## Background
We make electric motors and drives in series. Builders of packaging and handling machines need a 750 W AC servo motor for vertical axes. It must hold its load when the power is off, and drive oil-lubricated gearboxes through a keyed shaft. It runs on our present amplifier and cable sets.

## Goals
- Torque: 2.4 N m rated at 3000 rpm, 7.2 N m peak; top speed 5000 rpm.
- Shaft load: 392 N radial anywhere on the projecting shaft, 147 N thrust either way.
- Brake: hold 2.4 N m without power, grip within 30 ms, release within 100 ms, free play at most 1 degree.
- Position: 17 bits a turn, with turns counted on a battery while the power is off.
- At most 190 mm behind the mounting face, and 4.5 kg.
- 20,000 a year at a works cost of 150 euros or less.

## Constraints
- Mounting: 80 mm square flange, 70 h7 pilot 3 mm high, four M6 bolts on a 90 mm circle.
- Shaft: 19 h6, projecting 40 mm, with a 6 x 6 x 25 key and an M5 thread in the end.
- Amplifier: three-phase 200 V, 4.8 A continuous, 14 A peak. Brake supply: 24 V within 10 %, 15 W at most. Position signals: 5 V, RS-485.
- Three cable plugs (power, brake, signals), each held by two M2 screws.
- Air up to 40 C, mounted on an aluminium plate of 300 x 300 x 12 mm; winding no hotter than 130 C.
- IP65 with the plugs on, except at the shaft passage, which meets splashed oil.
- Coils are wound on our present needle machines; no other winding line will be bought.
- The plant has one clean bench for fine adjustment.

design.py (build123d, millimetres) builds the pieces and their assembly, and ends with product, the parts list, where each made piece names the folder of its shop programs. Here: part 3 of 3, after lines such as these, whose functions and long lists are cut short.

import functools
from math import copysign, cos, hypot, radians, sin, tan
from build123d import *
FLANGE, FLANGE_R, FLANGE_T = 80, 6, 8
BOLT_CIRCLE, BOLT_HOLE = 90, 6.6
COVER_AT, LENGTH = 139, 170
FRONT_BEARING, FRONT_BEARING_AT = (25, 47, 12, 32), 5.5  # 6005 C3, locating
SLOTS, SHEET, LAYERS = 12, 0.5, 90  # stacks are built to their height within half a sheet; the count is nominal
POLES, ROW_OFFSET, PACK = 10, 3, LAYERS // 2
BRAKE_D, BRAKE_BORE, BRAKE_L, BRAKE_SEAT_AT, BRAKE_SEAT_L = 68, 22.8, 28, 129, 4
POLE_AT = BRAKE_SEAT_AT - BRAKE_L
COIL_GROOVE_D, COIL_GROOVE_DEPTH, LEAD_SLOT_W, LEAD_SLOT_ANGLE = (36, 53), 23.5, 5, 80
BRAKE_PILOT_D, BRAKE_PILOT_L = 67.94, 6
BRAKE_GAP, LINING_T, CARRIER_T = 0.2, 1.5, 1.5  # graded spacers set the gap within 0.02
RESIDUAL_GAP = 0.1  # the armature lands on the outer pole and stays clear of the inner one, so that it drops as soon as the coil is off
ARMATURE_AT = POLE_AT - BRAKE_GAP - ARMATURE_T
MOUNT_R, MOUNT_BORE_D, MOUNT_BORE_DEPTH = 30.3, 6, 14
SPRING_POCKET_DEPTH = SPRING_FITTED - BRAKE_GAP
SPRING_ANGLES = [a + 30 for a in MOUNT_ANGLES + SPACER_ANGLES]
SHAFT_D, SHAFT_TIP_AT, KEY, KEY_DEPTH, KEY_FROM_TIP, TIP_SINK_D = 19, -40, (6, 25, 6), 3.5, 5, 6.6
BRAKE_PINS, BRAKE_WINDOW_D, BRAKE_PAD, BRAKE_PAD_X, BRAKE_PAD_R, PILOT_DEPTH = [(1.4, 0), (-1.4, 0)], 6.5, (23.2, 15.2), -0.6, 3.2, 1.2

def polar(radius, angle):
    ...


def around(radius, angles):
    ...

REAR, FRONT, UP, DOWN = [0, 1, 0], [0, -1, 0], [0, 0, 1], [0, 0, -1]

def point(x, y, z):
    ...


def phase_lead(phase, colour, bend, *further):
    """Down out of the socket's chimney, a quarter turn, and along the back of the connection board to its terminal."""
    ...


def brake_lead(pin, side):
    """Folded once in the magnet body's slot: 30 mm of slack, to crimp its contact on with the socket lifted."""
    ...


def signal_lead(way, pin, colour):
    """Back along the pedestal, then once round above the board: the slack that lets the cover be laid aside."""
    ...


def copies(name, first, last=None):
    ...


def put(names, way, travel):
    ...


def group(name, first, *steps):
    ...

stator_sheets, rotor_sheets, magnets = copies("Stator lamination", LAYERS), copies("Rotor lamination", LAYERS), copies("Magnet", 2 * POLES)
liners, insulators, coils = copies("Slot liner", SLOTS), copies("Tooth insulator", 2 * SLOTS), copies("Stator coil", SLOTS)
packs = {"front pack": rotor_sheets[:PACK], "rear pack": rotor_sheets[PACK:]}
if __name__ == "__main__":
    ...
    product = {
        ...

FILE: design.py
        "joints": [
            {"name": "shaft", "type": "hinge", "on": "stator", "moves": "rotor", "at": point(0, 0, FRONT_BEARING_AT), "axis": FRONT, "after": {"brake": BRAKE_GAP}},
            {"name": "brake", "type": "slide", "on": "stator", "moves": "armature", "at": point(0, 0, ARMATURE_AT), "axis": REAR, "range": [0, BRAKE_GAP]},
        ],
        "stops": [
            {"joint": "brake", "at": 0, "between": ["Armature-1", "Brake lining-2"]},
            {"joint": "brake", "at": BRAKE_GAP, "between": ["Armature-1", "Brake magnet body-1"]},
        ],
        # 6 x 35 N on two faces at 24.9 mm, friction 0.3: 3.1 N m, against the rated 2.4 and a standing load of 1.7.
        # At 21.6 V and 120 C the coil pulls 360 N over the widest new gap, and still opens the brake when wear has made that 0.37.
        # The brake is no controlled axis, so it has no drive
        "springs": [{"copy": f"Brake spring-{k + 1}", "from": ["stator", point(*xy, POLE_AT + SPRING_POCKET_DEPTH)], "to": ["armature", point(*xy, POLE_AT - BRAKE_GAP)]}
                    for k, xy in enumerate(around(MOUNT_R, SPRING_ANGLES))],
        "drives": [
            # 148 turns a phase: with warm magnets the rated torque takes under 4.8 A, and the peak 14 A; 5000 rpm
            {"joint": "shaft", "by": ["Stator coil-1", "Magnet-1"], "rated": 2.4, "peak": 7.2, "speed": 30000, "brake": True},
        ],
        "tools": [{"on": "Shaft-1", "at": point(0, 0, SHAFT_TIP_AT), "payload_kg": 40}],
        # All supplies come from the amplifier's cabinet, which holds the breaker, the overload trip and the brake's fuse, and end at the three sockets.
        # Power: 3 x 200 V, 4.8 A, 14 A peak -> contacts U, V, W -> 0.75 mm2 leads -> connection board -> twelve coils in star. Earth stud -> frame -> flange and housing, by bare joint faces.
        # Brake: 24 V, 0.42 A from its own supply, through the amplifier's interlock and the emergency stop -> two contacts -> brake coil.
        # Encoder: 5 V, 0.1 A, ground, RS-485 pair, 3.6 V battery and shield -> six contacts -> keyed plug -> encoder board, where a TVS array clamps the pair;
        #   a 3.3 V rail from the 5 V alone feeds the LED, the line driver and, through the pin strip and its socket;
        #   a second, which the battery keeps up with 12 uA, feeds only the controller and the two latches that count the turn magnet.
        "cables": [
            phase_lead("W", "black", 5),
            phase_lead("V", "white", 8, ((8, 26.4), -10)),
            phase_lead("U", "red", 11.4, ((11, 21.8), -22)),
            brake_lead(BRAKE_PINS[0], -1),
            brake_lead(BRAKE_PINS[1], 1),
            *[signal_lead(way, pin, colour) for way, (pin, colour) in enumerate(zip((0, 1, 2, 3, 8, 4), ("red", "black", "blue", "white", "orange", "grey")))],
        ],
        "order": [
            *[group(name, pack[0], *[put(sheet, REAR, 5) for sheet in pack[1:]]) for name, pack in packs.items()],
            group("rotor", "Shaft-1", put("Balance ring-1", REAR, 135), put("@front pack", REAR, 135), put(magnets[:POLES], REAR, 135), put("@rear pack", REAR, 110),
                  put(magnets[POLES:], REAR, 110), put("Balance ring-2", REAR, 90), {"put": ["Magnet sleeve-1"], "in_place": "wound"}, put("Hub key-1", UP, 20), put("Brake hub-1", REAR, 80)),
            group("connection board", "Connection board-1", put(copies("Solder terminal", 3), REAR, 10)),
            group("stator", stator_sheets[0], *[put(sheet, REAR, 5) for sheet in stator_sheets[1:]], put(liners, REAR, 55), put(insulators[:SLOTS], FRONT, 10),
                  put(insulators[SLOTS:], REAR, 10), {"put": coils, "in_place": "wound"}, put("@connection board", REAR, 10),
                  {"put": ["Stator resin-1"], "in_place": "poured"}, put("Frame-1", REAR, 75)),
            group("bobbin", "Brake bobbin-1", {"put": ["Brake coil-1"], "in_place": "wound"}),
            group("brake magnet", "Brake magnet body-1", put("@bobbin", FRONT, 25), put("Slot dam-1", FRONT, 25), {"put": ["Coil potting-1"], "in_place": "poured"}),
            group("friction disc", "Disc carrier-1", put("Brake lining-1", FRONT, 10), put("Brake lining-2", REAR, 10)),
            group("brake", "Brake housing-1", put("Dowel-2", FRONT, 15), put("Body O-ring-2", FRONT, 10), put("Bearing O-ring-1", REAR, 15),
                  put("@brake magnet", FRONT, 45), put(copies("Brake screw", 3), FRONT, 55),
                  put(copies("Brake spring", 6), FRONT, 35), put("Armature-1", FRONT, 20), put(copies("Brake spacer", 3), FRONT, 20), put("@friction disc", FRONT, 15),
                  put("Brake plate-1", FRONT, 10), put(copies("Brake screw", 4, 6), FRONT, 25)),
            # The shaft stands on its tip. The brake slides on while it is turned until the hub finds the disc; the bearing is pressed by its inner ring.
            group("rotor with brake", "@rotor", put("@brake", REAR, 75), put(["Rear bearing outer ring-1", "Rear bearing inner ring-1"], REAR, 30)),
            group("detector", "Detector board-1", put("Photodetector-1", REAR, 5), put("Fixed slit-1", REAR, 5), put("Pin strip-1", REAR, 5)),
            group("encoder board", "Encoder board-1", put("Board header-1", REAR, 5), put(["Strip socket-1", "LED-1"], FRONT, 8)),
            group("cover", "Encoder cover-1", put(copies("Signal contact", 9), UP, 15)),
            group("power socket", "Power socket-1", put(copies("Plug insert", 2), UP, 10), put(copies("Power contact", 3), DOWN, 15), put("Power socket seal-1", DOWN, 8)),
            group("brake socket", "Brake socket-1", put(copies("Plug insert", 3, 4), UP, 10), put(copies("Signal contact", 10, 11), UP, 16), put("Brake socket O-ring-1", DOWN, 6)),
            {"put": ["Front flange-1"]},
            put(["Front bearing outer ring-1", "Front bearing inner ring-1"], REAR, 25),
            put("Bearing retainer-1", REAR, 10),
            put(copies("Retainer screw", 4), REAR, 15),
            put("Dowel-1", REAR, 15),
            put("Body O-ring-1", REAR, 10),
            put("@stator", REAR, 15),
            put("Earth lock washer-1", UP, 10),
            put("Earth stud-1", UP, 10),
            put("@power socket", UP, 15),  # with its crimped leads, which are soldered to the terminals through the open rear end
            put(copies("Socket screw", 2), UP, 15),
            put("@rotor with brake", REAR, 135),  # guided between centres; a sleeve pushes on the rear bearing's inner ring, and a tube backs the front one's
            put("Shaft circlip-1", FRONT, 50),
            put(copies("Tie screw", 4), REAR, 135),
            *[put(name, REAR, 20) for name in copies("Wave washer", 2)],
            put("Encoder base-1", REAR, 15),
            put(copies("Base screw", 3), REAR, 15),
            put("@brake socket", UP, 10),
            put("Ear washer-1", UP, 15),
            put("Ear spring washer-1", UP, 15),
            put(["Ear screw-1", "Brake socket screw-1"], UP, 20),
            put("@detector", REAR, 10),
            put("Gap shim-1", REAR, 10),
            put("Encoder hub-1", REAR, 15),
            put("Hub spring washer-1", REAR, 10),
            put("Hub screw-1", REAR, 15),
            put("Code disc-1", REAR, 15),  # centred under a microscope while the shaft turns, then its glue is cured by light
            put(copies("Detector screw", 2), REAR, 15),  # tightened once the board is shifted to the best signals under a test lamp
            put("Turn magnet-1", REAR, 10),
            put("Encoder holder-1", REAR, 20),
            put("@encoder board", REAR, 10),
            put(copies("Encoder screw", 3), REAR, 25),
            put("Harness plug-1", UP, 25),  # the angles of disc and turn magnet to the poles are then measured, and stored on the board
            put("Cover gasket-1", REAR, 35),
            put("@cover", REAR, 35),
            put(copies("Cover screw", 4), REAR, 35),
            put("Oil seal-1", FRONT, 45),
            put("Key-1", UP, 15),
            put(["Power cap-1", "Brake cap-1", "Encoder cap-1"], UP, 15),
        ],
        "show": [
            {"move": {"brake": BRAKE_GAP}, "seconds": 0.4},
            {"move": {"shaft": 90}, "seconds": 0.7},
            {"move": {"shaft": 180}, "seconds": 0.7},
            {"move": {"shaft": 900}, "seconds": 2},
            {"move": {"shaft": 0}, "seconds": 2},
            {"move": {"brake": 0}, "seconds": 0.4},
        ],
        # Both poles are ground in one holding; the inner one's step is measured from the outer.
        "tolerances": {"Brake magnet body": {"general": "ISO 2768-mK",
                                             "datums": [[*polar(MOUNT_R, LEAD_SLOT_ANGLE + 180), 0], [BRAKE_PILOT_D / 2, 0, BRAKE_L - BRAKE_PILOT_L / 2]],
                                             "features": [{"at": [(BRAKE_BORE + COIL_GROOVE_D[0]) / 4, 0, RESIDUAL_GAP], "place": 0.01}]}},
        "stands": False,  # at work it hangs on its four flange bolts
        "mounted": ["Front flange-1"],
        "carries": [{"on": ["Shaft-1"], "newtons": 392}],
        "spec": {
            "size": [FLANGE, LENGTH - SHAFT_TIP_AT, None],
            "grams": 4000,
            "mates": [["Front flange-1", f"PCD {BOLT_CIRCLE}"], ["Shaft-1", "M5"]],
            "volts": 200,
            "watts": 750,
            "ip": 65,  # with the cable plugs on, and not where the shaft passes
            "loads": [{"on": "Shaft-1", "newtons": 392, "way": [0, 0, -1], "at": point(0, 0, SHAFT_TIP_AT / 2)},
                      {"on": "Shaft-1", "newtons": 147, "way": REAR, "at": point(0, 0, SHAFT_TIP_AT)},
                      {"joint": "shaft", "newton_metres": 7.2}],
        },
    }
